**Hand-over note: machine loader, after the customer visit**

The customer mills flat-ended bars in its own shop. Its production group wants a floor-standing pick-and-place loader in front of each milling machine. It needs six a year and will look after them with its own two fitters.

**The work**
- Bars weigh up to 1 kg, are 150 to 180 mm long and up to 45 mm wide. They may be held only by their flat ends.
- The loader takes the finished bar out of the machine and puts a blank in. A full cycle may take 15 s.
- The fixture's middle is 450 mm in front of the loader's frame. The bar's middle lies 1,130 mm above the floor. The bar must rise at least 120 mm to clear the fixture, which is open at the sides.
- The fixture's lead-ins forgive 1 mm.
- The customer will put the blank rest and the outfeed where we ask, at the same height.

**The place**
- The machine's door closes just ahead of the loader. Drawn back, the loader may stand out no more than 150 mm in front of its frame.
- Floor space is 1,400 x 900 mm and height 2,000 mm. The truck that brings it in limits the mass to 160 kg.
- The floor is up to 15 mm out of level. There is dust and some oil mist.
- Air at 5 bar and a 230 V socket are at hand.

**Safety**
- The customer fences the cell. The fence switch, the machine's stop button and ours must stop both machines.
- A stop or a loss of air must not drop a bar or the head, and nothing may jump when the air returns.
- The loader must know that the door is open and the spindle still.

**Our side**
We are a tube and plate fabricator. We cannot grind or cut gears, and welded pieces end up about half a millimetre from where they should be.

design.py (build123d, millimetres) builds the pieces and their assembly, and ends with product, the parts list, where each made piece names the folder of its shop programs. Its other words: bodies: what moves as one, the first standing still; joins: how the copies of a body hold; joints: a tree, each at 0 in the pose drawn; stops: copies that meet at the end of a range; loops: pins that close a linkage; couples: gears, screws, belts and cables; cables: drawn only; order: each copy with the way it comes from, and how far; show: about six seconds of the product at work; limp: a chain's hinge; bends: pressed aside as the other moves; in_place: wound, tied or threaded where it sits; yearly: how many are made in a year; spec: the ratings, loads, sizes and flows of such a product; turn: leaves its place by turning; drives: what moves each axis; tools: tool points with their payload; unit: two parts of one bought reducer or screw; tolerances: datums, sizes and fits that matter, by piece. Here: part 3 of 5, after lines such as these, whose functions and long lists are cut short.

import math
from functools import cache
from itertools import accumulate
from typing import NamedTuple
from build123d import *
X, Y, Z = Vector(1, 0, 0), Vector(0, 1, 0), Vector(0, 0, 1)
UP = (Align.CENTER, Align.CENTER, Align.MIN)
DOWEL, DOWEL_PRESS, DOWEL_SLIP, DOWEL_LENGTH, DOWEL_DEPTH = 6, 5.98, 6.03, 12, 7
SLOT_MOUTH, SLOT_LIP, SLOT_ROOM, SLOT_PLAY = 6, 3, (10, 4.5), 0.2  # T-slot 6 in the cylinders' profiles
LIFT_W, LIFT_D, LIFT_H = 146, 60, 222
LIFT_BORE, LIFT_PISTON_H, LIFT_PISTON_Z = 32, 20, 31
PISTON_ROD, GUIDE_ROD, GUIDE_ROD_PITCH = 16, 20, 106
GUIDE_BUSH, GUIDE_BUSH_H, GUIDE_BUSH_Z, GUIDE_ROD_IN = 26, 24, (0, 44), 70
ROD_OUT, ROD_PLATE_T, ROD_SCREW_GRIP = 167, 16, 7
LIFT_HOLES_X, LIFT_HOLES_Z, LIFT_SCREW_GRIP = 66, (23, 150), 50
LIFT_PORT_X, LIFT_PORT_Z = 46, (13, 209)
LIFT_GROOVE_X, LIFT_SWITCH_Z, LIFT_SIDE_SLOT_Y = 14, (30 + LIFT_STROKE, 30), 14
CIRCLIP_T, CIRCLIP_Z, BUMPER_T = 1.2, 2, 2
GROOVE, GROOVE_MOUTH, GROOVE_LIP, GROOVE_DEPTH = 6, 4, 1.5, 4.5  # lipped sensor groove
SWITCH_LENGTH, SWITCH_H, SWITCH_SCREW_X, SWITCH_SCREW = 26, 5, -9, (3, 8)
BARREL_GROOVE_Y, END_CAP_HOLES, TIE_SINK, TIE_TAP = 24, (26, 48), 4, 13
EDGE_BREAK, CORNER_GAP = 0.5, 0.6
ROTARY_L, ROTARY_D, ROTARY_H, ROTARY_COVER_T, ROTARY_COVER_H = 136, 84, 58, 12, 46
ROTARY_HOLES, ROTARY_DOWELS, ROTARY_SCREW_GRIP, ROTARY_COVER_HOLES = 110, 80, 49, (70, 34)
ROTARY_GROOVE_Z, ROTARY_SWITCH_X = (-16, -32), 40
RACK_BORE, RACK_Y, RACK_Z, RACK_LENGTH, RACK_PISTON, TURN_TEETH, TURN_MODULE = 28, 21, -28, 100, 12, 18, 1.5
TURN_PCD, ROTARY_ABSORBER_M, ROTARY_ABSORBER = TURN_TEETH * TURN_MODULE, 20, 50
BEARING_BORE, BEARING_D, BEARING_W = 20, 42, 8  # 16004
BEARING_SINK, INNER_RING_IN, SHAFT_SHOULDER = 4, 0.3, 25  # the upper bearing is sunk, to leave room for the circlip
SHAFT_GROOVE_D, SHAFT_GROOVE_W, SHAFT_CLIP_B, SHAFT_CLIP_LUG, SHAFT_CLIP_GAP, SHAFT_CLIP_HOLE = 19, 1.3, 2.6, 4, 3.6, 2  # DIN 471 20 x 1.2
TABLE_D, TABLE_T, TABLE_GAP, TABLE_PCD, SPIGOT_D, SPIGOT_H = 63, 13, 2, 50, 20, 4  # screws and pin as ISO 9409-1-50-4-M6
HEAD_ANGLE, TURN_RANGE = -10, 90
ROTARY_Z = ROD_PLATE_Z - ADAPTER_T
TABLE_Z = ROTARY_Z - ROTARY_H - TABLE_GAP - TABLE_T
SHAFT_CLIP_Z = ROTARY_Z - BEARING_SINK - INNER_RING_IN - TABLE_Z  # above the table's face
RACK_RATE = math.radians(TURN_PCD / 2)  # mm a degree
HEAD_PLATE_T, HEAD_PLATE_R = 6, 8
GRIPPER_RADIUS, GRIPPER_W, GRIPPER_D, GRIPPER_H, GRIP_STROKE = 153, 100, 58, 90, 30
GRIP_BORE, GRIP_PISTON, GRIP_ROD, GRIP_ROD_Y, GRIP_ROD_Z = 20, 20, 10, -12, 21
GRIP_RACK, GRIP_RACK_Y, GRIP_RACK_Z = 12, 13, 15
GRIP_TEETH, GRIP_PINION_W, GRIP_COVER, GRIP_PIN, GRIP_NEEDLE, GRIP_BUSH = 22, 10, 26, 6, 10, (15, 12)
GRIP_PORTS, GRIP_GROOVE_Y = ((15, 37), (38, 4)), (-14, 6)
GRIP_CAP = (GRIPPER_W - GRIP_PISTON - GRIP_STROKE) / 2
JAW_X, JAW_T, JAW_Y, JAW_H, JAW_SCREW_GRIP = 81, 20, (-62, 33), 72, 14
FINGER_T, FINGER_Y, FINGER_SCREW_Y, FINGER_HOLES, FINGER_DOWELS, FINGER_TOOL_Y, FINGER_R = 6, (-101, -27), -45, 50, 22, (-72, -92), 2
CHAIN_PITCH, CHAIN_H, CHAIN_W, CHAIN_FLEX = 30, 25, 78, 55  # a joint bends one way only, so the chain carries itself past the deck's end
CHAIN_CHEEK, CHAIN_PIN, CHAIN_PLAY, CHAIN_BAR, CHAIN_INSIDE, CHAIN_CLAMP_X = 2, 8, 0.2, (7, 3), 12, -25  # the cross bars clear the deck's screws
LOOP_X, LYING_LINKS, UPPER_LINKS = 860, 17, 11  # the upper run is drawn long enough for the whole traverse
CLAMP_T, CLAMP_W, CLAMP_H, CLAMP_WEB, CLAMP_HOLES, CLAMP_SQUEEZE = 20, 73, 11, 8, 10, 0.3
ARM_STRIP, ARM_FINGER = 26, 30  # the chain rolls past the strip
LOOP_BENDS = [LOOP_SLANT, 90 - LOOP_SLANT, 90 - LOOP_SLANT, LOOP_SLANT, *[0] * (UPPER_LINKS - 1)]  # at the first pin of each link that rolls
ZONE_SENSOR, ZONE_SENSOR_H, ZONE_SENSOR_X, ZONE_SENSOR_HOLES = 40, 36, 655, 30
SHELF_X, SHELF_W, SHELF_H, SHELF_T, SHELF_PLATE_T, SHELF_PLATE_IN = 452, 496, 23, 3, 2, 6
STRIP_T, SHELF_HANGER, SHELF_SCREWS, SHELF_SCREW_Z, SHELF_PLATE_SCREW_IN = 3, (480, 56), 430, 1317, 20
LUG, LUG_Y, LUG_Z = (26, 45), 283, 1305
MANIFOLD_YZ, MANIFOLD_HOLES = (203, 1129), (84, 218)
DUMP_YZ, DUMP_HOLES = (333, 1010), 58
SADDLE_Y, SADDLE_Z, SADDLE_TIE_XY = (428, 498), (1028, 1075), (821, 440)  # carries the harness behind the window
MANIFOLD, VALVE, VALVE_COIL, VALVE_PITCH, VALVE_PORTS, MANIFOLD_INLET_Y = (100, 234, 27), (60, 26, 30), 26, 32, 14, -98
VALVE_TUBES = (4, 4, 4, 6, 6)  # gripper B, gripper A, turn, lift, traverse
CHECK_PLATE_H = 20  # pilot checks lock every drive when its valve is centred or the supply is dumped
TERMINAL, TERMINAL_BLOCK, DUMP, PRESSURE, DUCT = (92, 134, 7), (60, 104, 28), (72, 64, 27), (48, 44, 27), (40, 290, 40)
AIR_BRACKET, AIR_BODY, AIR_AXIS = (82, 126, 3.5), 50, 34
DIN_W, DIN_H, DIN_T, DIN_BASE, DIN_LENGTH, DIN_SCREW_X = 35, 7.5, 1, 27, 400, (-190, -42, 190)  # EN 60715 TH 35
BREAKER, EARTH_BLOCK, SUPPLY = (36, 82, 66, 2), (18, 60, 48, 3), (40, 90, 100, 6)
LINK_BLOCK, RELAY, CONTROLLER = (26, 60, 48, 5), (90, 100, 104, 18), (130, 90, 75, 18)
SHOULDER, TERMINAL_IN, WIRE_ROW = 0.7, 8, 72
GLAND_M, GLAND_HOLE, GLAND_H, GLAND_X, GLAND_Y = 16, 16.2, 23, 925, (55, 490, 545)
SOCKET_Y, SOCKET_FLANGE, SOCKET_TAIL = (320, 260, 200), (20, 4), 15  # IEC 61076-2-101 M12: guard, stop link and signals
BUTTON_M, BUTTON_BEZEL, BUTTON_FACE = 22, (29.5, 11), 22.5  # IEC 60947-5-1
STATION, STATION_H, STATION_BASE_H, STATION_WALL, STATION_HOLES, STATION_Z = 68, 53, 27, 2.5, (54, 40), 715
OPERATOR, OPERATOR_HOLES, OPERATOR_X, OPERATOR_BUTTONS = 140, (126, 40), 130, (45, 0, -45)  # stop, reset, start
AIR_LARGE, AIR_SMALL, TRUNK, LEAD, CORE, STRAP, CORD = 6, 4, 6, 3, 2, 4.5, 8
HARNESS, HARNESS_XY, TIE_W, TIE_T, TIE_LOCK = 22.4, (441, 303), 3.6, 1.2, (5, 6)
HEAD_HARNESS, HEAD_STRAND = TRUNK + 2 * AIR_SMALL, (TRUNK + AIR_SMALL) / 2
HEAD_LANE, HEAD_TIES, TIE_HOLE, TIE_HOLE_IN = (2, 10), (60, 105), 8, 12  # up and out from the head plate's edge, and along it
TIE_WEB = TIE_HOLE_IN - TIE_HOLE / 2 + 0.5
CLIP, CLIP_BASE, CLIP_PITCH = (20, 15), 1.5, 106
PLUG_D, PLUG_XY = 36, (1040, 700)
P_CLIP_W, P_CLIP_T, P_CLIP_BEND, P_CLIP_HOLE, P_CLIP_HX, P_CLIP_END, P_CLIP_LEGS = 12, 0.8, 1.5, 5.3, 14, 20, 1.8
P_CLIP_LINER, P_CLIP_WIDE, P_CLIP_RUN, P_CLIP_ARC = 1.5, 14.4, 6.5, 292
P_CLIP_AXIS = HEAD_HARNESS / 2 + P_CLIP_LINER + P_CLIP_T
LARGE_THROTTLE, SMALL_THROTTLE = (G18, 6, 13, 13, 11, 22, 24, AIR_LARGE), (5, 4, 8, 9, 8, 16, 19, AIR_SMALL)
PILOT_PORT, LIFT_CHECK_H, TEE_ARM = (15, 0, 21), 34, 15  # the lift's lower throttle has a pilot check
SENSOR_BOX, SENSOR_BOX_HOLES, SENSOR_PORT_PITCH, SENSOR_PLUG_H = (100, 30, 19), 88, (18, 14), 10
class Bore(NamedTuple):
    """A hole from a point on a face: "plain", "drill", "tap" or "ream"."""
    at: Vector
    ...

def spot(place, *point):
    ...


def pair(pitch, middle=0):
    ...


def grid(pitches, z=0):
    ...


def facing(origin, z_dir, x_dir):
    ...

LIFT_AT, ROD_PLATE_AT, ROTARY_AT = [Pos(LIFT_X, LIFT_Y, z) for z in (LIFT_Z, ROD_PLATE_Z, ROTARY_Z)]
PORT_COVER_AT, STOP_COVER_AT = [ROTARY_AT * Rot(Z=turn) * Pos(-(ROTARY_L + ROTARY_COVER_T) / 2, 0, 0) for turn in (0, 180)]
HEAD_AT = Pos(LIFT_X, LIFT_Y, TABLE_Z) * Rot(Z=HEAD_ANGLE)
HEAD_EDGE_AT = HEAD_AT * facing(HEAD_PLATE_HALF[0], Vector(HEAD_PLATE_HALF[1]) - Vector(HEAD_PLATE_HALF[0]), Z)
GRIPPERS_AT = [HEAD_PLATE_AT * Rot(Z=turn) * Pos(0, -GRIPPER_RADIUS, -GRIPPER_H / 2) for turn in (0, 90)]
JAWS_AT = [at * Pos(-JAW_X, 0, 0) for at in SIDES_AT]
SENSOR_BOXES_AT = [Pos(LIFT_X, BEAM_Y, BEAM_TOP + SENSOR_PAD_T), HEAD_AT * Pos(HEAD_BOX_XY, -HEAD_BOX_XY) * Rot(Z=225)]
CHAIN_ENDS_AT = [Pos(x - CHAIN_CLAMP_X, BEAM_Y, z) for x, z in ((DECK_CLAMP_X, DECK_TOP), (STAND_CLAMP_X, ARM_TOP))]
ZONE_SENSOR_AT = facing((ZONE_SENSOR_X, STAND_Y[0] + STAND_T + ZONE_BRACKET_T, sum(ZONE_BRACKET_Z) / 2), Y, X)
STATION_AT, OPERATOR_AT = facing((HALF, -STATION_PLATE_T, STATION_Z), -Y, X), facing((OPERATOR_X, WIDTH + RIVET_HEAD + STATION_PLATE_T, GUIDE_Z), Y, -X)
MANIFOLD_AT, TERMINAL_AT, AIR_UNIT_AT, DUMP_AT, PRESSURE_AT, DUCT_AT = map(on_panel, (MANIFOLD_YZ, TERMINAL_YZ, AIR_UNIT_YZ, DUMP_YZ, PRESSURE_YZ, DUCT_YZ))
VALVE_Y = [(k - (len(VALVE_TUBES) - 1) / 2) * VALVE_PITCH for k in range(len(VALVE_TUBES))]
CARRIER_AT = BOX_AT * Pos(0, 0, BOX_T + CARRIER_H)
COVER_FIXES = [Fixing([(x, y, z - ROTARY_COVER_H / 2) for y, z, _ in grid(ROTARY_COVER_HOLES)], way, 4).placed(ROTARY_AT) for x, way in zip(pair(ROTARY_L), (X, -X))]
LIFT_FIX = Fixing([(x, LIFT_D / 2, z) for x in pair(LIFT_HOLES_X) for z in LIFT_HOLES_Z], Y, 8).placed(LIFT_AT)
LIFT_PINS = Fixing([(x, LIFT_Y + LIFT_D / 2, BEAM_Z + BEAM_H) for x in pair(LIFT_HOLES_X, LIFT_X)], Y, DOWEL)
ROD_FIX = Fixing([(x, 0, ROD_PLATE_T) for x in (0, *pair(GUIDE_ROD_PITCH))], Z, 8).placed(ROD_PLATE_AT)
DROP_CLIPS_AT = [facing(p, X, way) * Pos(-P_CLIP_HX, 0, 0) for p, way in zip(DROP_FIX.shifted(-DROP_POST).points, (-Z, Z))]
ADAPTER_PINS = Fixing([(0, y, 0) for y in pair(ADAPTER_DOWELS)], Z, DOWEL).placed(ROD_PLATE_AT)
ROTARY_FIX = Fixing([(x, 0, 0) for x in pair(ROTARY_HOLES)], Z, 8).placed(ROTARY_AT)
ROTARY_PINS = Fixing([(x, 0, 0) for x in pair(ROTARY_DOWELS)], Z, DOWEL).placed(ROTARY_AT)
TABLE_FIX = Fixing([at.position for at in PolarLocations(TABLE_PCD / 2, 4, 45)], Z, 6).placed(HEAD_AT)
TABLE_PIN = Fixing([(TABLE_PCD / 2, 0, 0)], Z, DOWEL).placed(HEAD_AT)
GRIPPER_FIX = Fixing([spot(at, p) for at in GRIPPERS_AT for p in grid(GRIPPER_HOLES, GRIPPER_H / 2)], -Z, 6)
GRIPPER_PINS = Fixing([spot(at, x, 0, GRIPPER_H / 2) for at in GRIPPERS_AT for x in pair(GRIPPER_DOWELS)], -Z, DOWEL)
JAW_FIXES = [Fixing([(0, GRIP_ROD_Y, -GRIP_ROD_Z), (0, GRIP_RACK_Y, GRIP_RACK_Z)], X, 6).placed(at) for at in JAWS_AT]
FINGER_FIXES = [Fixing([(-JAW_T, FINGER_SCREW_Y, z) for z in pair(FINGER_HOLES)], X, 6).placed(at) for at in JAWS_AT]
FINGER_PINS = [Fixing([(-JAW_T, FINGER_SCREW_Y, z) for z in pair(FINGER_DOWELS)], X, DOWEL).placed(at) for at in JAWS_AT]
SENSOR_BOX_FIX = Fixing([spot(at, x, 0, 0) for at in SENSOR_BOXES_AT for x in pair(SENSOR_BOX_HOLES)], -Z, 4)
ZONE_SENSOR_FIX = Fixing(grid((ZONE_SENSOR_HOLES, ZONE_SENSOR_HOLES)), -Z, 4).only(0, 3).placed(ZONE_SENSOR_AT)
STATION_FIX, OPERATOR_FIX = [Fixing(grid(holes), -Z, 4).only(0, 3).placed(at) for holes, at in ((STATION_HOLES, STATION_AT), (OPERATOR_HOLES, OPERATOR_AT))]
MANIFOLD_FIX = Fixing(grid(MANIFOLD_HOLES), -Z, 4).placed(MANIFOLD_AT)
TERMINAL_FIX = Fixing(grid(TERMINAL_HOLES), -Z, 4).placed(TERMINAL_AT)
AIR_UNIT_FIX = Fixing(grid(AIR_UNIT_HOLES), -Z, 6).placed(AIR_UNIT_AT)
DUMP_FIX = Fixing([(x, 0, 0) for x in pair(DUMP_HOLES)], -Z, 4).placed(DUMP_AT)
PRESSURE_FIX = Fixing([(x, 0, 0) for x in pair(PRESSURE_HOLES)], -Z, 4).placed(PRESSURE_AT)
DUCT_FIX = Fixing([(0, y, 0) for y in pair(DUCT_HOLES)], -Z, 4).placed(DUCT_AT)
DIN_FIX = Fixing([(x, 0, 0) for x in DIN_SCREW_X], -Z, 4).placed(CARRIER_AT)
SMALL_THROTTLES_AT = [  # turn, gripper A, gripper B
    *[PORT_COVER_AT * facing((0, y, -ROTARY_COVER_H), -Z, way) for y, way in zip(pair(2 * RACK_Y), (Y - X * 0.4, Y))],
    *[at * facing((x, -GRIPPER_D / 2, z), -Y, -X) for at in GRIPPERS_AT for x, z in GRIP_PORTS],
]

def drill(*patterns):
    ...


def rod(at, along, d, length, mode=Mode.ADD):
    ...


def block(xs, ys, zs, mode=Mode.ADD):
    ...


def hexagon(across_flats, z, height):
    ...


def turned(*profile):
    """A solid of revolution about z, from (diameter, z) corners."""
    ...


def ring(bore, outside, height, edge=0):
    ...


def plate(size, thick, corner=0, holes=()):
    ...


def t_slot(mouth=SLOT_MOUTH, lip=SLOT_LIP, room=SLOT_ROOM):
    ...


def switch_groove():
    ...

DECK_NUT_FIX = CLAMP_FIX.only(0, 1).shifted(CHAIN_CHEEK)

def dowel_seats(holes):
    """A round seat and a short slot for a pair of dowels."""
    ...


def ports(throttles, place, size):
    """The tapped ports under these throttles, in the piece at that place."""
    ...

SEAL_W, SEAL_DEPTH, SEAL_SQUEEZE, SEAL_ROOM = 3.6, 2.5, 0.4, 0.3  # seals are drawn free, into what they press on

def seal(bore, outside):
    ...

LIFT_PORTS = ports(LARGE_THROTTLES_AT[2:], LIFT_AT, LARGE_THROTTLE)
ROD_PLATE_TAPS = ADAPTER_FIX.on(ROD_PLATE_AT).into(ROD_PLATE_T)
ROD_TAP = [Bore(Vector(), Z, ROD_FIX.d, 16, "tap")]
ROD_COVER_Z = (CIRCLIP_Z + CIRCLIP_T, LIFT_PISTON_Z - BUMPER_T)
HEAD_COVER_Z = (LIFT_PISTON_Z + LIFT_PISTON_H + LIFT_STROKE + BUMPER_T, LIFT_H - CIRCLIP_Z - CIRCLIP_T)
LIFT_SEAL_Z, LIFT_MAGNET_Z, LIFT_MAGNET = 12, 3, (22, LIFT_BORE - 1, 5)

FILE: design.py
def make_lift_body():
    with BuildPart() as body:
        with BuildSketch():
            RectangleRounded(LIFT_W, LIFT_D, 3)
            Circle(LIFT_BORE / 2, mode=Mode.SUBTRACT)
            with GridLocations(GUIDE_ROD_PITCH, 0, 2, 1):
                Circle(GUIDE_BUSH / 2, mode=Mode.SUBTRACT)
            with Locations([(x, -LIFT_D / 2) for x in pair(2 * LIFT_GROOVE_X)]):
                add(switch_groove(), mode=Mode.SUBTRACT)
            with Locations(*[Pos(x, -LIFT_D / 2) for x in pair(LIFT_HOLES_X)], *[Rot(Z=turn) * Pos(y, -LIFT_W / 2) for turn in (-90, 90) for y in pair(2 * LIFT_SIDE_SLOT_Y)]):
                add(t_slot(), mode=Mode.SUBTRACT)
        extrude(amount=LIFT_H)
        drill(LIFT_FIX.on(LIFT_AT).sunk(LIFT_D, LIFT_SCREW_GRIP), LIFT_PORTS)
        dowel_seats(LIFT_PINS.on(LIFT_AT).through(DOWEL_DEPTH))
        for port in LIFT_PORTS:  # slanted passages to the bore
            floor = port.at + port.along * port.depth
            rod(floor, (-floor.X, -floor.Y, 0), 3, math.hypot(floor.X, floor.Y), Mode.SUBTRACT)
        for z in (CIRCLIP_Z, HEAD_COVER_Z[1]):
            rod((0, 0, z), Z, LIFT_BORE + 1.7, CIRCLIP_T, Mode.SUBTRACT)
    return body.part


@cache
def make_guide_bush():
    return ring(GUIDE_ROD + 0.06, GUIDE_BUSH, GUIDE_BUSH_H, EDGE_BREAK)

def make_rod_cover():
    high, port = ROD_COVER_Z[1] - ROD_COVER_Z[0], LIFT_PORT_Z[0] - ROD_COVER_Z[0]
    with BuildPart() as cover:
        add(ring(PISTON_ROD + 0.1, LIFT_BORE, high))
        rod((0, 0, 1), Z, PISTON_ROD + 2 * SEAL_DEPTH, SEAL_W, Mode.SUBTRACT)
        with Locations((0, 0, port - 2)):  # air runs round this groove and up to the piston
            add(ring(LIFT_BORE - 6, LIFT_BORE, 4), mode=Mode.SUBTRACT)
        rod((LIFT_BORE / 2 - 2.5, 0, port), Z, 3, high, Mode.SUBTRACT)
    return cover.part


def make_head_cover():
    high, port = HEAD_COVER_Z[1] - HEAD_COVER_Z[0], LIFT_PORT_Z[1] - HEAD_COVER_Z[0]
    with BuildPart() as cover:
        Cylinder(LIFT_BORE / 2, high, align=UP)
        with Locations((0, 0, port - 2)):
            add(ring(LIFT_BORE - 6, LIFT_BORE, 4), mode=Mode.SUBTRACT)
        rod((LIFT_BORE / 2 - 2.5, 0, 0), Z, 3, port, Mode.SUBTRACT)
    return cover.part


@cache
def make_cover_circlip():
    with BuildPart() as clip:
        add(ring(LIFT_BORE - 4, LIFT_BORE + 1.7, CIRCLIP_T))
        block((0, LIFT_BORE), pair(5), (0, CIRCLIP_T), Mode.SUBTRACT)
    return clip.part


@cache
def make_lift_bumper():
    return ring(PISTON_ROD + 1, PISTON_ROD + 7, BUMPER_T)


def make_rod_seal():
    return seal(PISTON_ROD - 2 * SEAL_SQUEEZE, PISTON_ROD + 2 * SEAL_DEPTH)


def make_lift_piston():
    with BuildPart() as piston:
        add(ring(PISTON_ROD - 4, LIFT_BORE - 0.2, LIFT_PISTON_H, EDGE_BREAK))
        for z, bore, high in ((LIFT_SEAL_Z, LIFT_BORE - 2 * SEAL_DEPTH, SEAL_W), (LIFT_MAGNET_Z, LIFT_MAGNET[0], LIFT_MAGNET[2])):
            with Locations((0, 0, z)):
                add(ring(bore, LIFT_BORE, high), mode=Mode.SUBTRACT)
    return piston.part


def make_piston_magnet():
    return ring(*LIFT_MAGNET)


def make_piston_rod():
    with BuildPart() as piston_rod:
        Cylinder(PISTON_ROD / 2, ROD_OUT + LIFT_PISTON_Z, align=UP)
        Cylinder(PISTON_ROD / 2 - 2, ROD_OUT + LIFT_PISTON_Z + LIFT_PISTON_H, align=UP)
        drill(ROD_TAP)
    return piston_rod.part


@cache
def make_guide_rod():
    with BuildPart() as guide:
        Cylinder(GUIDE_ROD / 2, ROD_OUT + GUIDE_ROD_IN, align=UP)
        chamfer(guide.edges().filter_by(GeomType.CIRCLE), EDGE_BREAK)
        drill(ROD_TAP)
    return guide.part


def make_rod_plate():
    with BuildPart() as yoke:
        add(plate((LIFT_W, LIFT_D), ROD_PLATE_T, 3, ROD_FIX.on(ROD_PLATE_AT).sunk(ROD_PLATE_T, ROD_SCREW_GRIP) + ROD_PLATE_TAPS))
        dowel_seats(ADAPTER_PINS.on(ROD_PLATE_AT).into(DOWEL_DEPTH))
    return yoke.part


# Rotary table; z = 0 is the body's top

PRESSURE_ANGLE, BACKLASH, DEDENDUM = math.radians(20), 0.12, 1.25  # backlash and dedendum in modules
ROTARY_PORTS = ports(SMALL_THROTTLES_AT[:2], PORT_COVER_AT, SMALL_THROTTLE)
ROTARY_TAPS = [h for fix in COVER_FIXES for h in fix.on(ROTARY_AT).into(ROTARY_COVER_T)]
STOP_COVER_TAPS = [Bore(Vector(-ROTARY_COVER_T / 2, y, RACK_Z), X, ROTARY_ABSORBER_M, ROTARY_COVER_T, "tap") for y in pair(2 * RACK_Y)]
TABLE_TAPS = TABLE_FIX.on(HEAD_AT).into(TABLE_T)
RACK_SEAL_X = pair(RACK_LENGTH - RACK_PISTON, -SEAL_W / 2)
RACK_STOP_X = RACK_LENGTH / 2 + RACK_RATE * TURN_RANGE / 2
RACK_STOP_IN = ROTARY_L / 2 + ROTARY_COVER_T - RACK_STOP_X
BALL_CIRCLE, BALL, BALL_COUNT = (BEARING_BORE + BEARING_D) / 2, 6, 9


def pinion(teeth, width, module=1):
    """An involute pinion with one tooth along +x."""
    pitch_r = teeth / 2
    base_r = pitch_r * math.cos(PRESSURE_ANGLE)

    def flank(r, side):
        roll = math.acos(min(base_r / r, 1))
        half = (math.pi / 2 - BACKLASH) / teeth + math.tan(PRESSURE_ANGLE) - PRESSURE_ANGLE - math.tan(roll) + roll
        return module * r * math.cos(half), module * side * r * math.sin(half)

    with BuildSketch() as tooth:
        with BuildLine():
            for side in (-1, 1):
                ThreePointArc(*[flank(r, side) for r in (base_r, pitch_r, pitch_r + 1)])
            Line(flank(pitch_r + 1, -1), flank(pitch_r + 1, 1))
            Polyline(flank(base_r, 1), flank(pitch_r - 2, 1), flank(pitch_r - 2, -1), flank(base_r, -1))
        make_face()
    with BuildPart() as gear:
        with BuildSketch():
            Circle(module * (pitch_r - DEDENDUM))
            with PolarLocations(0, teeth):
                add(tooth.sketch)
        extrude(amount=width)
    return gear.part


def rack_gaps(plane, count, length, width, module=1):
    """What is cut from a round rack: a flat and the tooth gaps. The plane's x axis is the pitch line, and the metal lies towards +y."""
    mouth, floor = math.pi / 4 + math.tan(PRESSURE_ANGLE), math.pi / 4 - DEDENDUM * math.tan(PRESSURE_ANGLE)
    with BuildPart() as gaps:
        with BuildSketch(plane):
            with Locations((0, -module)):
                Rectangle(length, width, align=(Align.CENTER, Align.MAX))
            with GridLocations(math.pi * module, 0, count, 1):
                Polygon(*[Vector(corner) * module for corner in ((-mouth, -1), (mouth, -1), (floor, DEDENDUM), (-floor, DEDENDUM))], align=None)
        extrude(amount=width / 2, both=True)
    return gaps.part


def rotary_grooves(length):
    with BuildPart() as grooves:
        with BuildSketch(Plane.YZ):
            with Locations([Pos(-ROTARY_D / 2, z) * Rot(Z=-90) for z in ROTARY_GROOVE_Z]):
                add(switch_groove())
        extrude(amount=length / 2, both=True)
    return grooves.part


def make_rotary_body():
    """The passages that lead each port to the far end of the other bore are not drawn"""
    with BuildPart() as body:
        block(pair(ROTARY_L), pair(ROTARY_D), (-ROTARY_H, 0))
        chamfer(body.edges().filter_by(Axis.X), 1.5)
        for y in pair(2 * RACK_Y):
            rod((-ROTARY_L / 2, y, RACK_Z), X, RACK_BORE, ROTARY_L, Mode.SUBTRACT)
        rod((0, 0, 0), -Z, TURN_PCD + 6, ROTARY_H, Mode.SUBTRACT)
        rod((0, 0, 0), -Z, BEARING_D, BEARING_SINK + BEARING_W, Mode.SUBTRACT)
        rod((0, 0, -ROTARY_H), Z, BEARING_D, BEARING_W, Mode.SUBTRACT)
        add(rotary_grooves(ROTARY_L), mode=Mode.SUBTRACT)
        drill(ROTARY_FIX.on(ROTARY_AT).sunk(ROTARY_H, ROTARY_SCREW_GRIP), ROTARY_TAPS)
        dowel_seats(ROTARY_PINS.on(ROTARY_AT).through(DOWEL_DEPTH))
    return body.part


def rotary_cover(holes):
    with BuildPart() as cover:
        block(pair(ROTARY_COVER_T), pair(ROTARY_D), (-ROTARY_COVER_H, 0))
        fillet(cover.edges().filter_by(Axis.X), 3)
        drill(holes, COVER_FIXES[0].on(PORT_COVER_AT).sunk(ROTARY_COVER_T, ROTARY_COVER_T - TIE_SINK))
    return cover.part


def make_rotary_port_cover():
    risers = [port._replace(d=2, depth=ROTARY_COVER_H + RACK_Z) for port in ROTARY_PORTS]
    with BuildPart() as cover:
        add(rotary_cover([*ROTARY_PORTS, *risers, *[Bore(Vector(-1.5, y, RACK_Z), X, 3, ROTARY_COVER_T) for y in pair(2 * RACK_Y)]]))
        add(rotary_grooves(ROTARY_COVER_T), mode=Mode.SUBTRACT)  # the sensors slide in here
    return cover.part


def make_rotary_stop_cover():
    return rotary_cover(STOP_COVER_TAPS)


@cache
def make_rotary_absorber():
    """M20 x 1.5, for low speeds; its nose is the rack's end stop, and its plunger is drawn pressed in"""
    with BuildPart() as absorber:
        add(turned((0, 0), (17, 0), (17, 2), (ROTARY_ABSORBER_M, 2), (ROTARY_ABSORBER_M, ROTARY_ABSORBER), (0, ROTARY_ABSORBER)))
        add(hexagon(24, RACK_STOP_IN, 6))
        block(pair(2), pair(ROTARY_ABSORBER_M), (ROTARY_ABSORBER - 2, ROTARY_ABSORBER), Mode.SUBTRACT)
    return absorber.part


@cache
def make_rotary_rack():
    with BuildPart() as rack:
        rod((-RACK_LENGTH / 2, 0, 0), X, RACK_BORE - 0.1, RACK_LENGTH)  # both ends are pistons
        add(rack_gaps(Plane((0, TURN_PCD / 2 - RACK_Y, 0)), 11, RACK_LENGTH - 2 * RACK_PISTON, RACK_BORE, TURN_MODULE), mode=Mode.SUBTRACT)
        with Locations([facing((x, 0, 0), X, Y) for x in RACK_SEAL_X]):
            add(ring(RACK_BORE - 2 * SEAL_DEPTH, RACK_BORE, SEAL_W), mode=Mode.SUBTRACT)
    return rack.part


def make_rotary_table():
    """The shaft holds the two bearings between a shoulder and a circlip; z = 0 is the table's face. Table and pinion shaft are drawn as one"""
    top, face = ROTARY_Z - TABLE_Z, RACK_BORE - 2
    with BuildPart() as table:
        Cylinder(TABLE_D / 2, TABLE_T, align=UP)
        rod((0, 0, 0), -Z, SPIGOT_D - 0.04, SPIGOT_H)
        chamfer(table.edges().sort_by(Axis.Z)[0], EDGE_BREAK)
        Cylinder(BEARING_BORE / 2, top - 1, align=UP)
        Cylinder(SHAFT_SHOULDER / 2, TABLE_T + TABLE_GAP + INNER_RING_IN, align=UP)
        with Locations((0, 0, SHAFT_CLIP_Z + CIRCLIP_T - SHAFT_GROOVE_W)):
            add(ring(SHAFT_GROOVE_D, BEARING_BORE, SHAFT_GROOVE_W), mode=Mode.SUBTRACT)
        with Locations(Pos(0, 0, top + RACK_Z - face / 2) * Rot(Z=90 + TURN_RANGE / 2)):  # at half turn a tooth stands in each rack's middle gap
            add(pinion(TURN_TEETH, face, TURN_MODULE))
        drill(TABLE_TAPS, TABLE_PIN.on(HEAD_AT).into(DOWEL_DEPTH, "ream", DOWEL_SLIP))
    return table.part


def make_table_circlip():
    """The head hangs on it, over the upper bearing's inner ring."""
    inner, across = SHAFT_GROOVE_D / 2, SHAFT_CLIP_GAP + SHAFT_CLIP_LUG
    outer = inner + SHAFT_CLIP_LUG
    down = math.sqrt((outer - SHAFT_CLIP_HOLE) ** 2 - (across / 2) ** 2)
    with BuildPart() as clip:
        with BuildSketch():
            with Locations((0, 0.2 * SHAFT_CLIP_B)):  # the ring thins towards its lugs
                Circle(inner + 0.8 * SHAFT_CLIP_B)
            Rectangle(across + SHAFT_CLIP_LUG, 2 * outer, align=(Align.CENTER, Align.MAX))
            Circle(outer, mode=Mode.INTERSECT)
            Circle(inner, mode=Mode.SUBTRACT)
            Rectangle(SHAFT_CLIP_GAP, 2 * outer, align=(Align.CENTER, Align.MAX), mode=Mode.SUBTRACT)
            with Locations([(x, -down) for x in pair(across)]):
                Circle(SHAFT_CLIP_HOLE / 2, mode=Mode.SUBTRACT)
        extrude(amount=CIRCLIP_T)
    return clip.part


@cache
def make_bearing_outer_ring():
    """Drawn as one with its balls"""
    with BuildPart() as outer:
        add(ring(BALL_CIRCLE + BALL / 2, BEARING_D, BEARING_W, EDGE_BREAK))
        with Locations((0, 0, BEARING_W / 2)), PolarLocations(BALL_CIRCLE / 2, BALL_COUNT, 20):
            Sphere(BALL / 2, rotation=(0, 90, 0))
    return outer.part


@cache
def make_bearing_inner_ring():
    with BuildPart() as inner:
        with Locations((0, 0, INNER_RING_IN)):
            add(ring(BEARING_BORE, BALL_CIRCLE - BALL / 2, BEARING_W - 2 * INNER_RING_IN))
        with Locations((0, 0, BEARING_W / 2)):
            Torus(BALL_CIRCLE / 2, BALL / 2 + 0.04, mode=Mode.SUBTRACT)
    return inner.part


# Wide gripper; the jaws run along x and the fingers point to -y

GRIPPER_TAPS = GRIPPER_FIX.only(0, 1, 2, 3).on(GRIPPERS_AT[0]).into(12) + ports(SMALL_THROTTLES_AT[2:4], GRIPPERS_AT[0], SMALL_THROTTLE)
JAW_TAPS = FINGER_FIXES[0].on(JAWS_AT[0]).into(JAW_T)
SHAFT_TAP = [Bore(Vector(), X, 6, 14, "tap")]
GRIP_SHAFT = JAW_X + GRIPPER_W / 2
GRIP_PISTON_X = JAW_X - GRIP_STROKE / 2
GALLERY_D, GALLERY_Y, GALLERY_X, GALLERY_Z = 1.5, -24.5, 23.5, -33  # each port feeds opposite ends of the two bores
GALLERIES = [[Vector(x, GALLERY_Y, z) for x, z in corners] for corners in (
    [(-GALLERY_X, GRIP_ROD_Z), GRIP_PORTS[0], (GALLERY_X, -GRIP_ROD_Z)],
    [(GALLERY_X, GRIP_ROD_Z), GRIP_PORTS[1], (GRIP_PORTS[1][0], GALLERY_Z), (0, GALLERY_Z), (-GALLERY_X, -GRIP_ROD_Z)])]
GRIP_PASSAGES = [*[Bore(a, (b - a).normalized(), GALLERY_D, (b - a).length) for way in GALLERIES for a, b in zip(way, way[1:])],
                 *[Bore(way[k] - Y, Y, 2, GRIP_ROD_Y - GALLERY_Y) for way in GALLERIES for k in (0, -1)]]


@cache
def make_gripper_body():
    with BuildPart() as body:
        with BuildSketch(Plane.YZ):
            RectangleRounded(GRIPPER_D, GRIPPER_H, 2)
            with Locations([(GRIP_ROD_Y, z) for z in pair(2 * GRIP_ROD_Z)]):
                Circle(GRIP_BORE / 2, mode=Mode.SUBTRACT)
            with Locations([(GRIP_RACK_Y, z) for z in pair(2 * GRIP_RACK_Z)]):
                Circle(GRIP_BUSH[0] / 2, mode=Mode.SUBTRACT)
            with Locations([(y, -GRIPPER_H / 2) for y in GRIP_GROOVE_Y]):
                add(switch_groove(), mode=Mode.SUBTRACT)
            with Locations([(-GRIPPER_D / 2, z) for z in pair(2 * GRIP_ROD_Z)]):
                Rectangle(GROOVE, GROOVE / 2, mode=Mode.SUBTRACT)
        extrude(amount=GRIPPER_W / 2, both=True)
        rod((0, GRIP_RACK_Y - GRIP_PINION_W / 2 - 0.2, 0), Y, GRIP_COVER, GRIPPER_D, Mode.SUBTRACT)
        drill(GRIPPER_TAPS, GRIP_PASSAGES)
        dowel_seats(GRIPPER_PINS.only(0, 1).on(GRIPPERS_AT[0]).into(DOWEL_DEPTH))
    return body.part


@cache
def make_gripper_cap():
    """Its rod seal and O-ring are not drawn"""
    return ring(GRIP_ROD + 0.06, GRIP_BORE, GRIP_CAP - 2)


@cache
def make_gripper_bush():
    return ring(GRIP_RACK + 0.06, *GRIP_BUSH)


@cache
def make_gear_cover():
    """Carries the pinion's pin; z = 0 is the pinion's inner face."""
    back = GRIPPER_D / 2 - GRIP_RACK_Y + GRIP_PINION_W / 2 - 1
    return turned((0, -0.2), (GRIP_PIN, -0.2), (GRIP_PIN, GRIP_PINION_W + 0.2), (16, GRIP_PINION_W + 0.2), (16, GRIP_PINION_W + 3), (GRIP_COVER, GRIP_PINION_W + 3), (GRIP_COVER, back), (0, back))


@cache
def make_needle_bearing():
    return ring(GRIP_PIN, GRIP_NEEDLE - 0.06, GRIP_PINION_W)


@cache
def make_gripper_pinion():
    with BuildPart() as gear:
        add(pinion(GRIP_TEETH, GRIP_PINION_W))
        Hole(GRIP_NEEDLE / 2)
    return gear.part


@cache
def make_gripper_jaw():
    with BuildPart() as jaw:
        block((-JAW_T, 0), JAW_Y, pair(JAW_H))
        chamfer(jaw.edges().filter_by(Axis.X), 1.5)
        drill(JAW_FIXES[0].on(JAWS_AT[0]).sunk(JAW_T, JAW_SCREW_GRIP), JAW_TAPS)
        dowel_seats(FINGER_PINS[0].on(JAWS_AT[0]).into(DOWEL_DEPTH))
        for y, z, d in ((GRIP_ROD_Y, GRIP_ROD_Z, GRIP_ROD), (GRIP_RACK_Y, -GRIP_RACK_Z, GRIP_RACK)):  # the other jaw's shafts pass here
            rod((0, y, z), -X, d + 3, JAW_T, Mode.SUBTRACT)
        for z in pair(FINGER_HOLES):
            rod((-JAW_T / 2, JAW_Y[0], z), Y, 5, 8, Mode.SUBTRACT)
    return jaw.part


@cache
def make_gripper_piston():
    with BuildPart() as piston:
        rod((0, 0, 0), X, GRIP_ROD, GRIP_SHAFT)
        rod((GRIP_PISTON_X - GRIP_PISTON / 2, 0, 0), X, GRIP_BORE - 0.2, GRIP_PISTON)
        with Locations(facing((GRIP_PISTON_X - SEAL_W / 2, 0, 0), X, Y)):
            add(ring(GRIP_BORE - 2 * SEAL_DEPTH, GRIP_BORE, SEAL_W), mode=Mode.SUBTRACT)
        drill(SHAFT_TAP)
    return piston.part


@cache
def make_gripper_rack():
    middle = JAW_X - 5 * math.pi
    with BuildPart() as rack:
        rod((0, 0, 0), X, GRIP_RACK, GRIP_SHAFT)
        add(rack_gaps(Plane((middle, 0, GRIP_TEETH / 2 - GRIP_RACK_Z), x_dir=X, z_dir=-Y), 15, 50, GRIP_RACK), mode=Mode.SUBTRACT)
        drill(SHAFT_TAP)
    return rack.part


# Air fittings, switches, the energy chain and ties

def throttle(thread, thread_length, across_flats, body, branch_z, reach, height, tube_d):
    with BuildPart() as valve:
        rod((0, 0, 0), -Z, thread, thread_length)
        add(hexagon(across_flats, 0, 3))
        rod((0, 0, 3), Z, body, height - 8)
        rod((0, 0, 3), Z, body / 3, height - 3)
        rod((0, 0, height), -Z, 0.7 * body, 3)  # the needle's knob
        rod((0, 0, branch_z), X, tube_d + 3.5, reach)
        rod((reach, 0, branch_z), -X, tube_d, reach - body / 2, Mode.SUBTRACT)
        rod((0, 0, branch_z), X, tube_d / 3, reach, Mode.SUBTRACT)
        rod((0, 0, -thread_length), Z, tube_d / 2, thread_length + branch_z + 2, Mode.SUBTRACT)
    return valve.part


@cache
def make_cylinder_throttle():
    return throttle(*LARGE_THROTTLE)


@cache
def make_head_throttle():
    return throttle(*SMALL_THROTTLE)


def make_lift_check():
    """Lets the air under the piston out only while the other line is live; a button on its side bleeds it for service."""
    reach, _, z = PILOT_PORT
    with BuildPart() as valve:
        add(throttle(*LARGE_THROTTLE[:6], LIFT_CHECK_H, AIR_LARGE))
        rod((0, 0, z), X, AIR_SMALL + 3.5, reach)
        rod(PILOT_PORT, -X, AIR_SMALL, 2 * AIR_SMALL, Mode.SUBTRACT)
        rod((0, 0, z), -X, 4, 9)
    return valve.part


def make_pilot_tee():
    with BuildPart() as tee:
        for extra, mode in ((4, Mode.ADD), (0, Mode.SUBTRACT)):
            rod((-TEE_ARM, 0, 0), X, AIR_LARGE + extra, 2 * TEE_ARM, mode)
            rod((0, 0, 0), Z, AIR_SMALL + extra, TEE_ARM, mode)
    return tee.part


@cache
def make_release_collar():
    return ring(LARGE_THROTTLE[7], LARGE_THROTTLE[3], 8, 1)


SWITCH_TAP = [Bore(Vector(SWITCH_SCREW_X, 0, SWITCH_H), -Z, SWITCH_SCREW[0], SWITCH_H + GROOVE_DEPTH - 2 * SLOT_PLAY, "tap")]


@cache
def make_cylinder_switch():
    """Its set screw bears on the groove's floor and lifts the foot against the lips. Of the magnets that it senses, only the lift piston's is drawn"""
    with BuildPart() as switch:
        block(pair(SWITCH_LENGTH), pair(GROOVE - SLOT_PLAY), (2 * SLOT_PLAY - GROOVE_DEPTH, -GROOVE_LIP))
        block(pair(SWITCH_LENGTH), pair(GROOVE_MOUTH - SLOT_PLAY), (-GROOVE_LIP, SLOT_PLAY))
        block(pair(SWITCH_LENGTH), pair(GROOVE + 3), (SLOT_PLAY, SWITCH_H))
        chamfer(switch.edges().group_by(Axis.Z)[-1], 1)
        drill(SWITCH_TAP)
    return switch.part


SENSOR_PORTS = [at.position + Z * (SENSOR_BOX[2] + SENSOR_PLUG_H) for at in GridLocations(*SENSOR_PORT_PITCH, 4, 2)]


@cache
def make_sensor_box():
    with BuildPart() as box:
        add(plate(SENSOR_BOX[:2], SENSOR_BOX[2], 5, SENSOR_BOX_FIX.only(0, 1).on(SENSOR_BOXES_AT[0]).through(SENSOR_BOX[2])))
        for port in SENSOR_PORTS:  # keyed M8 plugs in their sockets
            rod(port, -Z, 9, SENSOR_PLUG_H)
        rod((SENSOR_BOX[0] / 2, 0, SENSOR_BOX[2] / 2), X, 12, 6)
    return box.part


def make_zone_sensor():
    with BuildPart() as sensor:
        add(plate((ZONE_SENSOR, ZONE_SENSOR), ZONE_SENSOR_H, 2, ZONE_SENSOR_FIX.on(ZONE_SENSOR_AT).through(ZONE_SENSOR_H)))
        rod((0, 0, ZONE_SENSOR_H), Z, 28, 4)  # active face
    return sensor.part


def chain_link(width, pin, pins_mode):
    """Two cheeks and two cross bars, from a pin at the origin along +x. The stops in its joints are not drawn"""
    with BuildPart() as link:
        with BuildSketch(Plane.XZ):
            with Locations((CHAIN_PITCH / 2, 0)):
                SlotCenterToCenter(CHAIN_PITCH, CHAIN_H)
        extrude(amount=width / 2, both=True)
        block((-CHAIN_H, CHAIN_PITCH + CHAIN_H), pair(width - 2 * CHAIN_CHEEK), pair(CHAIN_H), Mode.SUBTRACT)
        for z in pair(CHAIN_INSIDE + CHAIN_BAR[1]):
            block(pair(CHAIN_BAR[0], CHAIN_PITCH / 2), pair(width), pair(CHAIN_BAR[1], z))
        for x, y, _ in grid((CHAIN_PITCH, CHAIN_W)):
            rod((x + CHAIN_PITCH / 2, y, 0), (0, -y, 0), pin, 2 * CHAIN_CHEEK, pins_mode)
    return link.part


@cache
def make_inner_link():
    return chain_link(CHAIN_W - 2 * (CHAIN_CHEEK + CHAIN_PLAY), CHAIN_PIN - CHAIN_PLAY, Mode.ADD)


@cache
def make_outer_link():
    return chain_link(CHAIN_W, CHAIN_PIN, Mode.SUBTRACT)


@cache
def make_chain_bracket():
    """The last link's pins stand over the origin; the hose clamp's screws hold it down."""
    floor = (CHAIN_CLAMP_X - CLAMP_T / 2, CHAIN_CLAMP_X + ARM_FINGER / 2)
    with BuildPart() as bracket:
        with BuildSketch(Plane.XZ) as cheek:
            Polygon((floor[0], 0), (CHAIN_PIN, 0), (CHAIN_PIN, CHAIN_H), (floor[0], 2 * CHAIN_CHEEK), align=None)
            fillet(cheek.vertices().group_by(Axis.X)[-1], CHAIN_PIN / 2)
            with Locations((0, CHAIN_H / 2)):
                Circle(CHAIN_PIN / 2, mode=Mode.SUBTRACT)
        extrude(amount=CHAIN_W / 2, both=True)
        block((floor[0], CHAIN_PIN), pair(CHAIN_W - 2 * CHAIN_CHEEK), (0, CHAIN_H), Mode.SUBTRACT)
        block(floor, pair(CHAIN_W), (0, CHAIN_CHEEK))
        drill(DECK_NUT_FIX.on(CHAIN_ENDS_AT[0]).through(CHAIN_CHEEK))
    return bracket.part


@cache
def make_drop_clip():
    """The bundle runs along y."""
    loop, bend, upper = P_CLIP_AXIS - P_CLIP_T / 2, P_CLIP_BEND + P_CLIP_T / 2, P_CLIP_LEGS - P_CLIP_T / 2
    fall = math.degrees(math.asin((P_CLIP_AXIS - upper - bend) / (loop + bend)))
    knee = (loop + bend) * math.cos(math.radians(fall))
    with BuildPart() as clip:
        with BuildLine(Plane.XZ) as path:
            Line((P_CLIP_END, P_CLIP_T / 2), (0, P_CLIP_T / 2))
            CenterArc((0, P_CLIP_AXIS), loop, -90, -270 - fall)
            CenterArc((knee, upper + bend), bend, 180 - fall, 90 + fall)
            Line((knee, upper), (P_CLIP_END, upper))
        with BuildSketch(Plane((P_CLIP_END, 0, P_CLIP_T / 2), x_dir=Y, z_dir=-X)):
            Rectangle(P_CLIP_W, P_CLIP_T)
        sweep(path=path.line)
        rod((P_CLIP_HX, 0, 0), Z, P_CLIP_HOLE, P_CLIP_LEGS, Mode.SUBTRACT)
        fillet(clip.edges().filter_by(Axis.Z).group_by(Axis.X)[-1], 0.4 * P_CLIP_W)
    return clip.part


@cache
def make_clip_liner():
    with BuildPart() as liner:
        with BuildSketch(Plane.YZ) as channel:  # grips the band's edges
            with Locations((0, P_CLIP_LINER / 2)):
                Rectangle(P_CLIP_WIDE, P_CLIP_LINER + 2 * P_CLIP_T)
            with Locations((0, P_CLIP_T / 2)):
                Rectangle(P_CLIP_W + 0.1, P_CLIP_T + 0.1, mode=Mode.SUBTRACT)
            Rectangle(P_CLIP_W - 4, 2 * P_CLIP_T, mode=Mode.SUBTRACT)
        extrude(amount=P_CLIP_RUN)
        revolve(channel.sketch, axis=Axis((0, 0, P_CLIP_AXIS), Y), revolution_arc=P_CLIP_ARC)
        split(bisect_by=Plane.XY)
    return liner.part


@cache
def make_cable_tie(bundle):
    with BuildPart() as tie:
        add(ring(bundle, bundle + 2 * TIE_T, TIE_W))
        block((bundle / 2 + 0.3, bundle / 2 + TIE_LOCK[0]), pair(TIE_LOCK[1]), pair(TIE_LOCK[1], TIE_W / 2))
    return tie.part


@cache
def make_cable_clip():
    with BuildPart() as clip:
        add(plate(CLIP, CLIP_BASE, 2))
        block(pair(AIR_LARGE + LEAD + 2 * CLIP_BASE), pair(8), (CLIP_BASE, AIR_LARGE + 2 * CLIP_BASE))
        block(pair(AIR_LARGE + LEAD), pair(8), (CLIP_BASE, AIR_LARGE + CLIP_BASE), Mode.SUBTRACT)
    return clip.part


def anchor_tie(bundle, bar_at, bar):
    """A cable tie drawn round a bundle and a bar beside it."""
    with BuildPart() as tie:
        with BuildSketch() as loop:
            Circle(bundle / 2)
            with Locations(bar_at):
                Rectangle(*bar)
            inside = make_hull(loop.edges(), mode=Mode.REPLACE)
            offset(amount=TIE_T)
            add(inside, mode=Mode.SUBTRACT)
        extrude(amount=TIE_W)
        block(pair(TIE_LOCK[1]), (bundle / 2 + 0.3, bundle / 2 + TIE_LOCK[0]), pair(TIE_LOCK[1], TIE_W / 2))
    return tie.part


def make_lug_tie():
    return anchor_tie(HARNESS, (SHELF_X + SHELF_T + STRIP_T / 2 - HARNESS_XY[0], LUG_Y - HARNESS_XY[1]), (STRIP_T, LUG[0]))


@cache
def make_head_tie():
    return anchor_tie(HEAD_HARNESS, (-HEAD_LANE[0] - HEAD_PLATE_T / 2, -HEAD_LANE[1] - TIE_WEB / 2), (HEAD_PLATE_T, TIE_WEB))


def make_saddle_tie():
    return anchor_tie(HARNESS, (0, -(HARNESS + STRIP_T) / 2), (TIE_WEB, STRIP_T))


# Units on the valve panel; z = 0 is their seat, y points up

SUPPLY_TUBE, PORT_Z, PORT_OUT = 8, 14, 3
DUMP_PORT_Y = MANIFOLD_YZ[1] + MANIFOLD_INLET_Y - DUMP_YZ[1]
DUMP_GAUGE_Y, SUPPLY_RISER_Y = -20, 470
BOWL_M, BOWL_THREAD = 40, 8
BOWL_TAP = [Bore(Vector(0, -AIR_BODY / 2, AIR_AXIS), Y, BOWL_M, BOWL_THREAD + 1, "tap")]


def push_in(at, along, tube_d):
    """A built-in tube fitting on a face."""
    rod(at, along, tube_d + 5, PORT_OUT)
    rod(Vector(at) + along * PORT_OUT, -along, tube_d, 10, Mode.SUBTRACT)


def make_valve_manifold():
    edge = MANIFOLD[0] / 2
    with BuildPart() as base:
        add(plate(MANIFOLD[:2], MANIFOLD[2], 2, MANIFOLD_FIX.on(MANIFOLD_AT).through(MANIFOLD[2])))
        for station, tube_d in zip(VALVE_Y, VALVE_TUBES):
            for y in pair(VALVE_PORTS, station):
                push_in((edge, y, PORT_Z), X, tube_d)
        push_in((edge, MANIFOLD_INLET_Y, PORT_Z), X, SUPPLY_TUBE)
        for x in pair(40):  # exhaust silencers
            rod((x, -MANIFOLD_INLET_Y, MANIFOLD[2]), Z, 16, 30)
        block((-edge - 12, -edge), pair(40, VALVE_Y[0]), pair(14, PORT_Z))  # D-sub plug for all coils
    return base.part


@cache
def make_solenoid_valve():
    with BuildPart() as valve:
        add(plate(VALVE[:2], VALVE[2]))
        chamfer(valve.edges().filter_by(Axis.X).group_by(Axis.Z)[-1], 2)
        for x in pair(VALVE[0] - 14):  # hand overrides
            rod((x, 0, VALVE[2]), -Z, 6, 1.5, Mode.SUBTRACT)
    return valve.part


@cache
def make_check_plate():
    length = VALVE[0] + VALVE_COIL
    with BuildPart() as checks:
        add(plate((length, VALVE[1]), CHECK_PLATE_H, 1))
        rod((-length / 2 - 4, 0, CHECK_PLATE_H / 2), X, 7, length + 8)  # a button at each end bleeds one line
    return checks.part


@cache
def make_valve_coil():
    return plate((VALVE_COIL, VALVE[1] - 2), VALVE[2] + 4, 2)


def make_dump_valve():
    with BuildPart() as valve:
        add(plate(DUMP[:2], DUMP[2], 3, DUMP_FIX.on(DUMP_AT).through(DUMP[2])))
        for y in pair(DUMP[1] - VALVE_COIL):  # a coil for each of its two spools
            block(pair(30), pair(VALVE_COIL - 2, y), (DUMP[2], DUMP[2] + 34))
        block(pair(40), pair(14), (DUMP[2], DUMP[2] + 26))  # spool monitors and plug
        push_in((DUMP[0] / 2, DUMP_GAUGE_Y, PORT_Z), X, SUPPLY_TUBE)  # outlet pressure, to the sensor
        rod((0, -DUMP[1] / 2, PORT_Z), -Y, 18, 34)  # silencer
        for side in (-1, 1):
            push_in((side * DUMP[0] / 2, DUMP_PORT_Y, PORT_Z), X * side, SUPPLY_TUBE)
    return valve.part


def make_pressure_switch():
    with BuildPart() as switch:
        add(plate(PRESSURE[:2], PRESSURE[2], 3, PRESSURE_FIX.on(PRESSURE_AT).through(PRESSURE[2])))
        block(pair(24), pair(30), (PRESSURE[2], PRESSURE[2] + 20))
        push_in((0, PRESSURE[1] / 2, PORT_Z), Y, SUPPLY_TUBE)
    return switch.part


def make_filter_regulator():
    half = AIR_BODY / 2
    with BuildPart() as unit:
        add(plate(AIR_BRACKET[:2], AIR_BRACKET[2], 4, AIR_UNIT_FIX.on(AIR_UNIT_AT).through(AIR_BRACKET[2])))
        add(plate((AIR_BODY, AIR_BODY), AIR_AXIS + half, 5))
        with Locations(facing((0, half, AIR_AXIS), Y, X)):  # bonnet and setting knob
            add(turned((0, 0), (44, 0), (34, 22), (30, 22), (30, 26), (38, 26), (36, 54), (0, 54)))
        rod((0, 0, AIR_AXIS + half), Z, 42, 16)  # gauge
        rod((0, 0, AIR_AXIS + half + 16), -Z, 37, 2, Mode.SUBTRACT)
        block((-half - 44, -half), pair(40), pair(40, AIR_AXIS))  # lockable shut-off valve
        rod((-half - 22, 0, AIR_AXIS), Z, 30, 28)
        block(pair(38, -half - 22), pair(8), (AIR_AXIS + 28, AIR_AXIS + 40))
        rod((-half - 44, 0, AIR_AXIS), -X, 12, 28)  # G1/4 coupler plug for the shop's hose
        rod((-half - 44, 0, AIR_AXIS), -X, 7, 28, Mode.SUBTRACT)
        push_in((half, 0, AIR_AXIS), X, SUPPLY_TUBE)
        drill(BOWL_TAP)
    return unit.part


def make_filter_bowl():
    return turned((36, -BOWL_THREAD), (BOWL_M, -BOWL_THREAD), (BOWL_M, 0), (44, 0), (44, 58), (30, 72), (10, 72), (10, 86), (0, 86), (0, 68), (26, 68), (36, 57))


def terminal_row(length, y, count, z):
    """The screw pockets of a row of terminals."""
    with Locations((0, y, z - 3)), GridLocations(length / count, 0, count, 1):
        Cylinder(2, 3, align=UP, mode=Mode.SUBTRACT)


def make_terminal_unit():
    with BuildPart() as unit:
        add(plate(TERMINAL[:2], TERMINAL[2], 3, TERMINAL_FIX.on(TERMINAL_AT).through(TERMINAL[2])))
        add(plate(TERMINAL_BLOCK[:2], TERMINAL_BLOCK[2]))
        with Locations(Rot(Z=90)):
            for y in pair(44):
                terminal_row(TERMINAL_BLOCK[1], y, 20, TERMINAL_BLOCK[2])
    return unit.part


def make_wiring_duct():
    with BuildPart() as duct:
        add(plate(DUCT[:2], DUCT[2]))
        block(pair(DUCT[0] - 4), pair(DUCT[1]), (3, DUCT[2]), Mode.SUBTRACT)
        with Locations((0, 0, 10)), GridLocations(0, 20, 1, 14):
            Box(DUCT[0], 8, DUCT[2], align=UP, mode=Mode.SUBTRACT)
        drill(DUCT_FIX.on(DUCT_AT).through(3))
    return duct.part

# Electrical units

def make_din_rail():
    with BuildPart() as rail:
        block(pair(DIN_LENGTH), pair(DIN_BASE), (0, DIN_H))
        block(pair(DIN_LENGTH), pair(DIN_W), (DIN_H - DIN_T, DIN_H))
        block(pair(DIN_LENGTH), pair(DIN_BASE - 2 * DIN_T), (DIN_T, DIN_H), Mode.SUBTRACT)
        drill(DIN_FIX.on(CARRIER_AT).through(DIN_T))
    return rail.part


def din_unit(size):
    """A case with a row of terminals above and below, and a foot that clips round the rail's lips."""
    wide, high, deep, poles = size
    with BuildPart() as unit:
        block(pair(wide), pair(high), (-4, SHOULDER * deep))
        block(pair(wide), pair(high - 36), (0, deep))
        block(pair(wide), pair(DIN_W), (-DIN_T, 0), Mode.SUBTRACT)
        block(pair(wide), pair(DIN_W - 3), (-4, 0), Mode.SUBTRACT)
        for y in pair(high - 2 * TERMINAL_IN):
            terminal_row(wide, y, poles, SHOULDER * deep)
    return unit.part


def make_circuit_breaker():
    with BuildPart() as breaker:
        add(din_unit(BREAKER))
        block(pair(BREAKER[0] - 6), (2, 9), (BREAKER[2], BREAKER[2] + 9))  # toggle
    return breaker.part


def make_earth_terminal():
    return din_unit(EARTH_BLOCK)


def make_power_supply():
    return din_unit(SUPPLY)


def make_link_terminal():
    return din_unit(LINK_BLOCK)


def make_safety_relay():
    return din_unit(RELAY)


def make_controller():
    return din_unit(CONTROLLER)


EARTH_TAG_T, EARTH_WASHER_T = 1, 0.6


@cache
def make_earth_tag():
    with BuildPart() as tag:
        with BuildSketch():
            SlotOverall(30, 10, rotation=90)
            Circle(2.65, mode=Mode.SUBTRACT)
        extrude(amount=EARTH_TAG_T)
    return tag.part


@cache
def make_earth_washer():
    with BuildPart() as washer:
        with BuildSketch():
            Circle(5)
            Circle(2.65, mode=Mode.SUBTRACT)
            with PolarLocations(5, 10):
                Rectangle(2.4, 1, mode=Mode.SUBTRACT)
        extrude(amount=EARTH_WASHER_T)
    return washer.part


@cache
def make_cable_gland():
    """Body, seal and dome nut as one, closed on the thickest cable"""
    with BuildPart() as gland:
        add(turned((0, -8), (GLAND_M, -8), (GLAND_M, GLAND_H - 3), (12, GLAND_H), (0, GLAND_H)))
        add(hexagon(19, 0, 5.5))
        add(hexagon(19, 9, 10))
        Hole(CORD / 2)
    return gland.part


def panel_socket(pins):
    """Shell and insert as one"""
    flange, face = SOCKET_FLANGE
    with BuildPart() as socket:
        add(turned((0, -SOCKET_TAIL), (GLAND_M, -SOCKET_TAIL), (GLAND_M, 0), (flange, 0), (flange, face), (12, face), (12, face - 9), (8.4, face - 9), (8.4, face - 0.5), (0, face - 0.5)))
        block(pair(0.9), (3.8, 5), (face - 9, face), Mode.SUBTRACT)  # keyway of coding A
        with PolarLocations(2.75, pins):
            Cylinder(0.4, 2 * face, mode=Mode.SUBTRACT)
    return socket.part


def make_guard_socket():
    return panel_socket(4)


def make_stop_link_socket():
    return panel_socket(8)


def make_signal_socket():
    return panel_socket(12)


def make_mains_plug():
    """CEE 7/7; the cord enters at z = 0."""
    with BuildPart() as plug:
        add(turned((0, 0), (12, 0), (14, 16), (PLUG_D, 34), (PLUG_D, 56), (0, 56)))
        for x in pair(19):
            rod((x, 0, 56), Z, 4.8, 19)
    return plug.part


@cache
def make_button_barrel():
    wide, high, stem = *BUTTON_BEZEL, STATION_BASE_H - STATION_H
    return turned((0, stem), (BUTTON_M, stem), (BUTTON_M, 0), (wide, 0), (wide, high - 2.2), (wide - 4.4, high), (BUTTON_FACE + 0.3, high), (BUTTON_FACE + 0.3, 1), (0, 1))


@cache
def make_button_face():
    with BuildPart() as button:
        rod((0, 0, BUTTON_BEZEL[1]), -Z, BUTTON_FACE, 5.8)
        fillet(button.edges().sort_by(Axis.Z)[-1], 0.8)
    return button.part


def station_base(length, buttons, way_out, fix):
    with BuildPart() as base:
        add(plate((length, STATION), STATION_BASE_H, 5))
        with Locations((0, 0, STATION_WALL)):
            add(plate((length - 2 * STATION_WALL, STATION - 2 * STATION_WALL), STATION_BASE_H, STATION_WALL), mode=Mode.SUBTRACT)
        for x in buttons:  # contact blocks
            block(pair(22, x), pair(36), (STATION_WALL, STATION_BASE_H))
        wall = way_out * length / 2 + Z * STATION_BASE_H / 2
        rod(wall, way_out, 22, 20)  # gland
        rod(wall - way_out * STATION_WALL, way_out, 8, 30, Mode.SUBTRACT)
        drill(fix.through(STATION_WALL))
    return base.part


def station_lid(length, buttons):
    """Its four captive screws are not drawn"""
    high = STATION_H - STATION_BASE_H
    with BuildPart() as lid:
        add(plate((length, STATION), high, 5))
        fillet(lid.edges().group_by(Axis.Z)[-1], 2)
        add(plate((length - 2 * STATION_WALL, STATION - 2 * STATION_WALL), high - STATION_WALL, STATION_WALL), mode=Mode.SUBTRACT)
        with Locations([(x, 0) for x in buttons]):
            Hole(BUTTON_M / 2)
    return lid.part


def make_stop_station_base():
    return station_base(STATION, [0], -Y, STATION_FIX.on(STATION_AT))


def make_stop_station_lid():
    return station_lid(STATION, [0])


def make_operator_base():
    return station_base(OPERATOR, OPERATOR_BUTTONS, -X, OPERATOR_FIX.on(OPERATOR_AT))


def make_operator_lid():
    return station_lid(OPERATOR, OPERATOR_BUTTONS)


@cache
def make_stop_button():
    stem = STATION_BASE_H - STATION_H
    with BuildPart() as button:
        add(turned((0, stem), (BUTTON_M, stem), (BUTTON_M, 0), (BUTTON_BEZEL[0], 0), BUTTON_BEZEL, (20, 11), (20, 20), (40, 26), (40, 39), (0, 39)))
        fillet(button.edges().filter_by(GeomType.CIRCLE).sort_by(Axis.Z)[-1], 6)
    return button.part


# Air tubes and cables

BLACK_TUBE, PALE_LEAD, GREY_CABLE = "black plastic", "#d9d9cf plastic", "dark grey plastic"
BEND = 3.6  # diameters of radius


def xyz(point):
    return [round(v, 4) for v in Vector(point)]


def run(body, radius, *corners):
    """Points and headings along straight runs with rounded corners."""
    corners = [Vector(c) for c in corners]
    ways = [(b - a).normalized() for a, b in zip(corners, corners[1:])]
    points = [(body, corners[0], ways[0])]
    for corner, a, b in zip(corners[1:], ways, ways[1:]):
        half = math.radians(a.get_angle(b)) / 2
        crown = (body, corner + (b - a).normalized() * radius * (1 / math.cos(half) - 1), (a + b).normalized())
        points += [(body, corner - a * radius * math.tan(half), a), *[crown] * (half > 0.4), (body, corner + b * radius * math.tan(half), b)]
    return [*points, (body, corners[-1], ways[-1])]


def strand(bundle, off_centre, angle, across):
    """One line of a round bundle."""
    points = []
    for body, at, way in bundle:
        across = (across - way * across.dot(way)).normalized()
        points.append((body, at + across.rotate(Axis((0, 0, 0), way), angle) * off_centre, way))
    return points


def ties(bundle, across, *places):
    return [facing(at - way * TIE_W / 2, way, across - way * across.dot(way)) for _, at, way in (bundle[k] for k in places)]


def cable(d, finish, *runs):
    return {"d": d, "finish": finish, "through": [[body, xyz(at), xyz(way)] for points in runs for body, at, way in points]}


def simple_cable(d, finish, body, *corners):
    return cable(d, finish, run(body, BEND * d, *corners))


def into_throttle(at, size, lead_in):
    return [spot(at, size[5] + reach, 0, size[4]) for reach in (lead_in, -size[7])]


def into_plug(box, port, rise=16):
    return [spot(SENSOR_BOXES_AT[box], SENSOR_PORTS[port] + Z * z) for z in (rise, 0)]


def from_terminal_unit(side, height, reach):
    return [spot(TERMINAL_AT, side * (TERMINAL_BLOCK[0] / 2 + x), height, PORT_Z) for x in (0, reach)]


SADDLE_TIE_AT = facing((SADDLE_TIE_XY[0], SADDLE_TIE_XY[1] - TIE_W / 2, SADDLE_Z[1] + HARNESS / 2), Y, -X)

# The main harness rises from the valve panel's window to the hose arm; from there to the deck its lines lie side by side in the chain.
HARNESS_WAY = run("frame", 32, *[(SADDLE_TIE_XY[0], y, SADDLE_TIE_AT.position.Z) for y in (385, 508)], (745, 450, 1142), (600, 385, 1195), (*HARNESS_XY, 1245), (*HARNESS_XY, 1375),
                  (405, 292, 1460), (352, 300, 1562), (345, 330, 1618), (402, 380, 1640), (432, 387, 1650))
# Between its two clips the bundle to the carriage hangs in a free bow, 400 long, towards the near side; its radius is over 50 at any height of the lift.
DROP_HELD = [spot(at, 0, y, P_CLIP_AXIS) for at in DROP_CLIPS_AT for y in pair(-P_CLIP_WIDE)]
DROP_WAY = run("beam", 0, *DROP_HELD[:2]) + run("carriage", 30, DROP_HELD[2], DROP_HELD[3] + Y * 14, (DROP_HELD[3].X, 368, 1221), (262, 388, 1220))
HEAD_WAY = run("head", 30, spot(HEAD_AT, -50, 36, HEAD_LANE[0]), *[spot(HEAD_EDGE_AT, *HEAD_LANE, along) for along in (-6, HEAD_TIES[1] + TIE_W)])
TIES_AT = ties(HARNESS_WAY, Y, 4, 6, 8, 14, 19, 20)
DROP_TIES_AT = ties(DROP_WAY, X, 4, -1)
LINK_BODIES = ["beam"] * LYING_LINKS + [f"link {k + 1}" for k in range(len(LOOP_BENDS))]
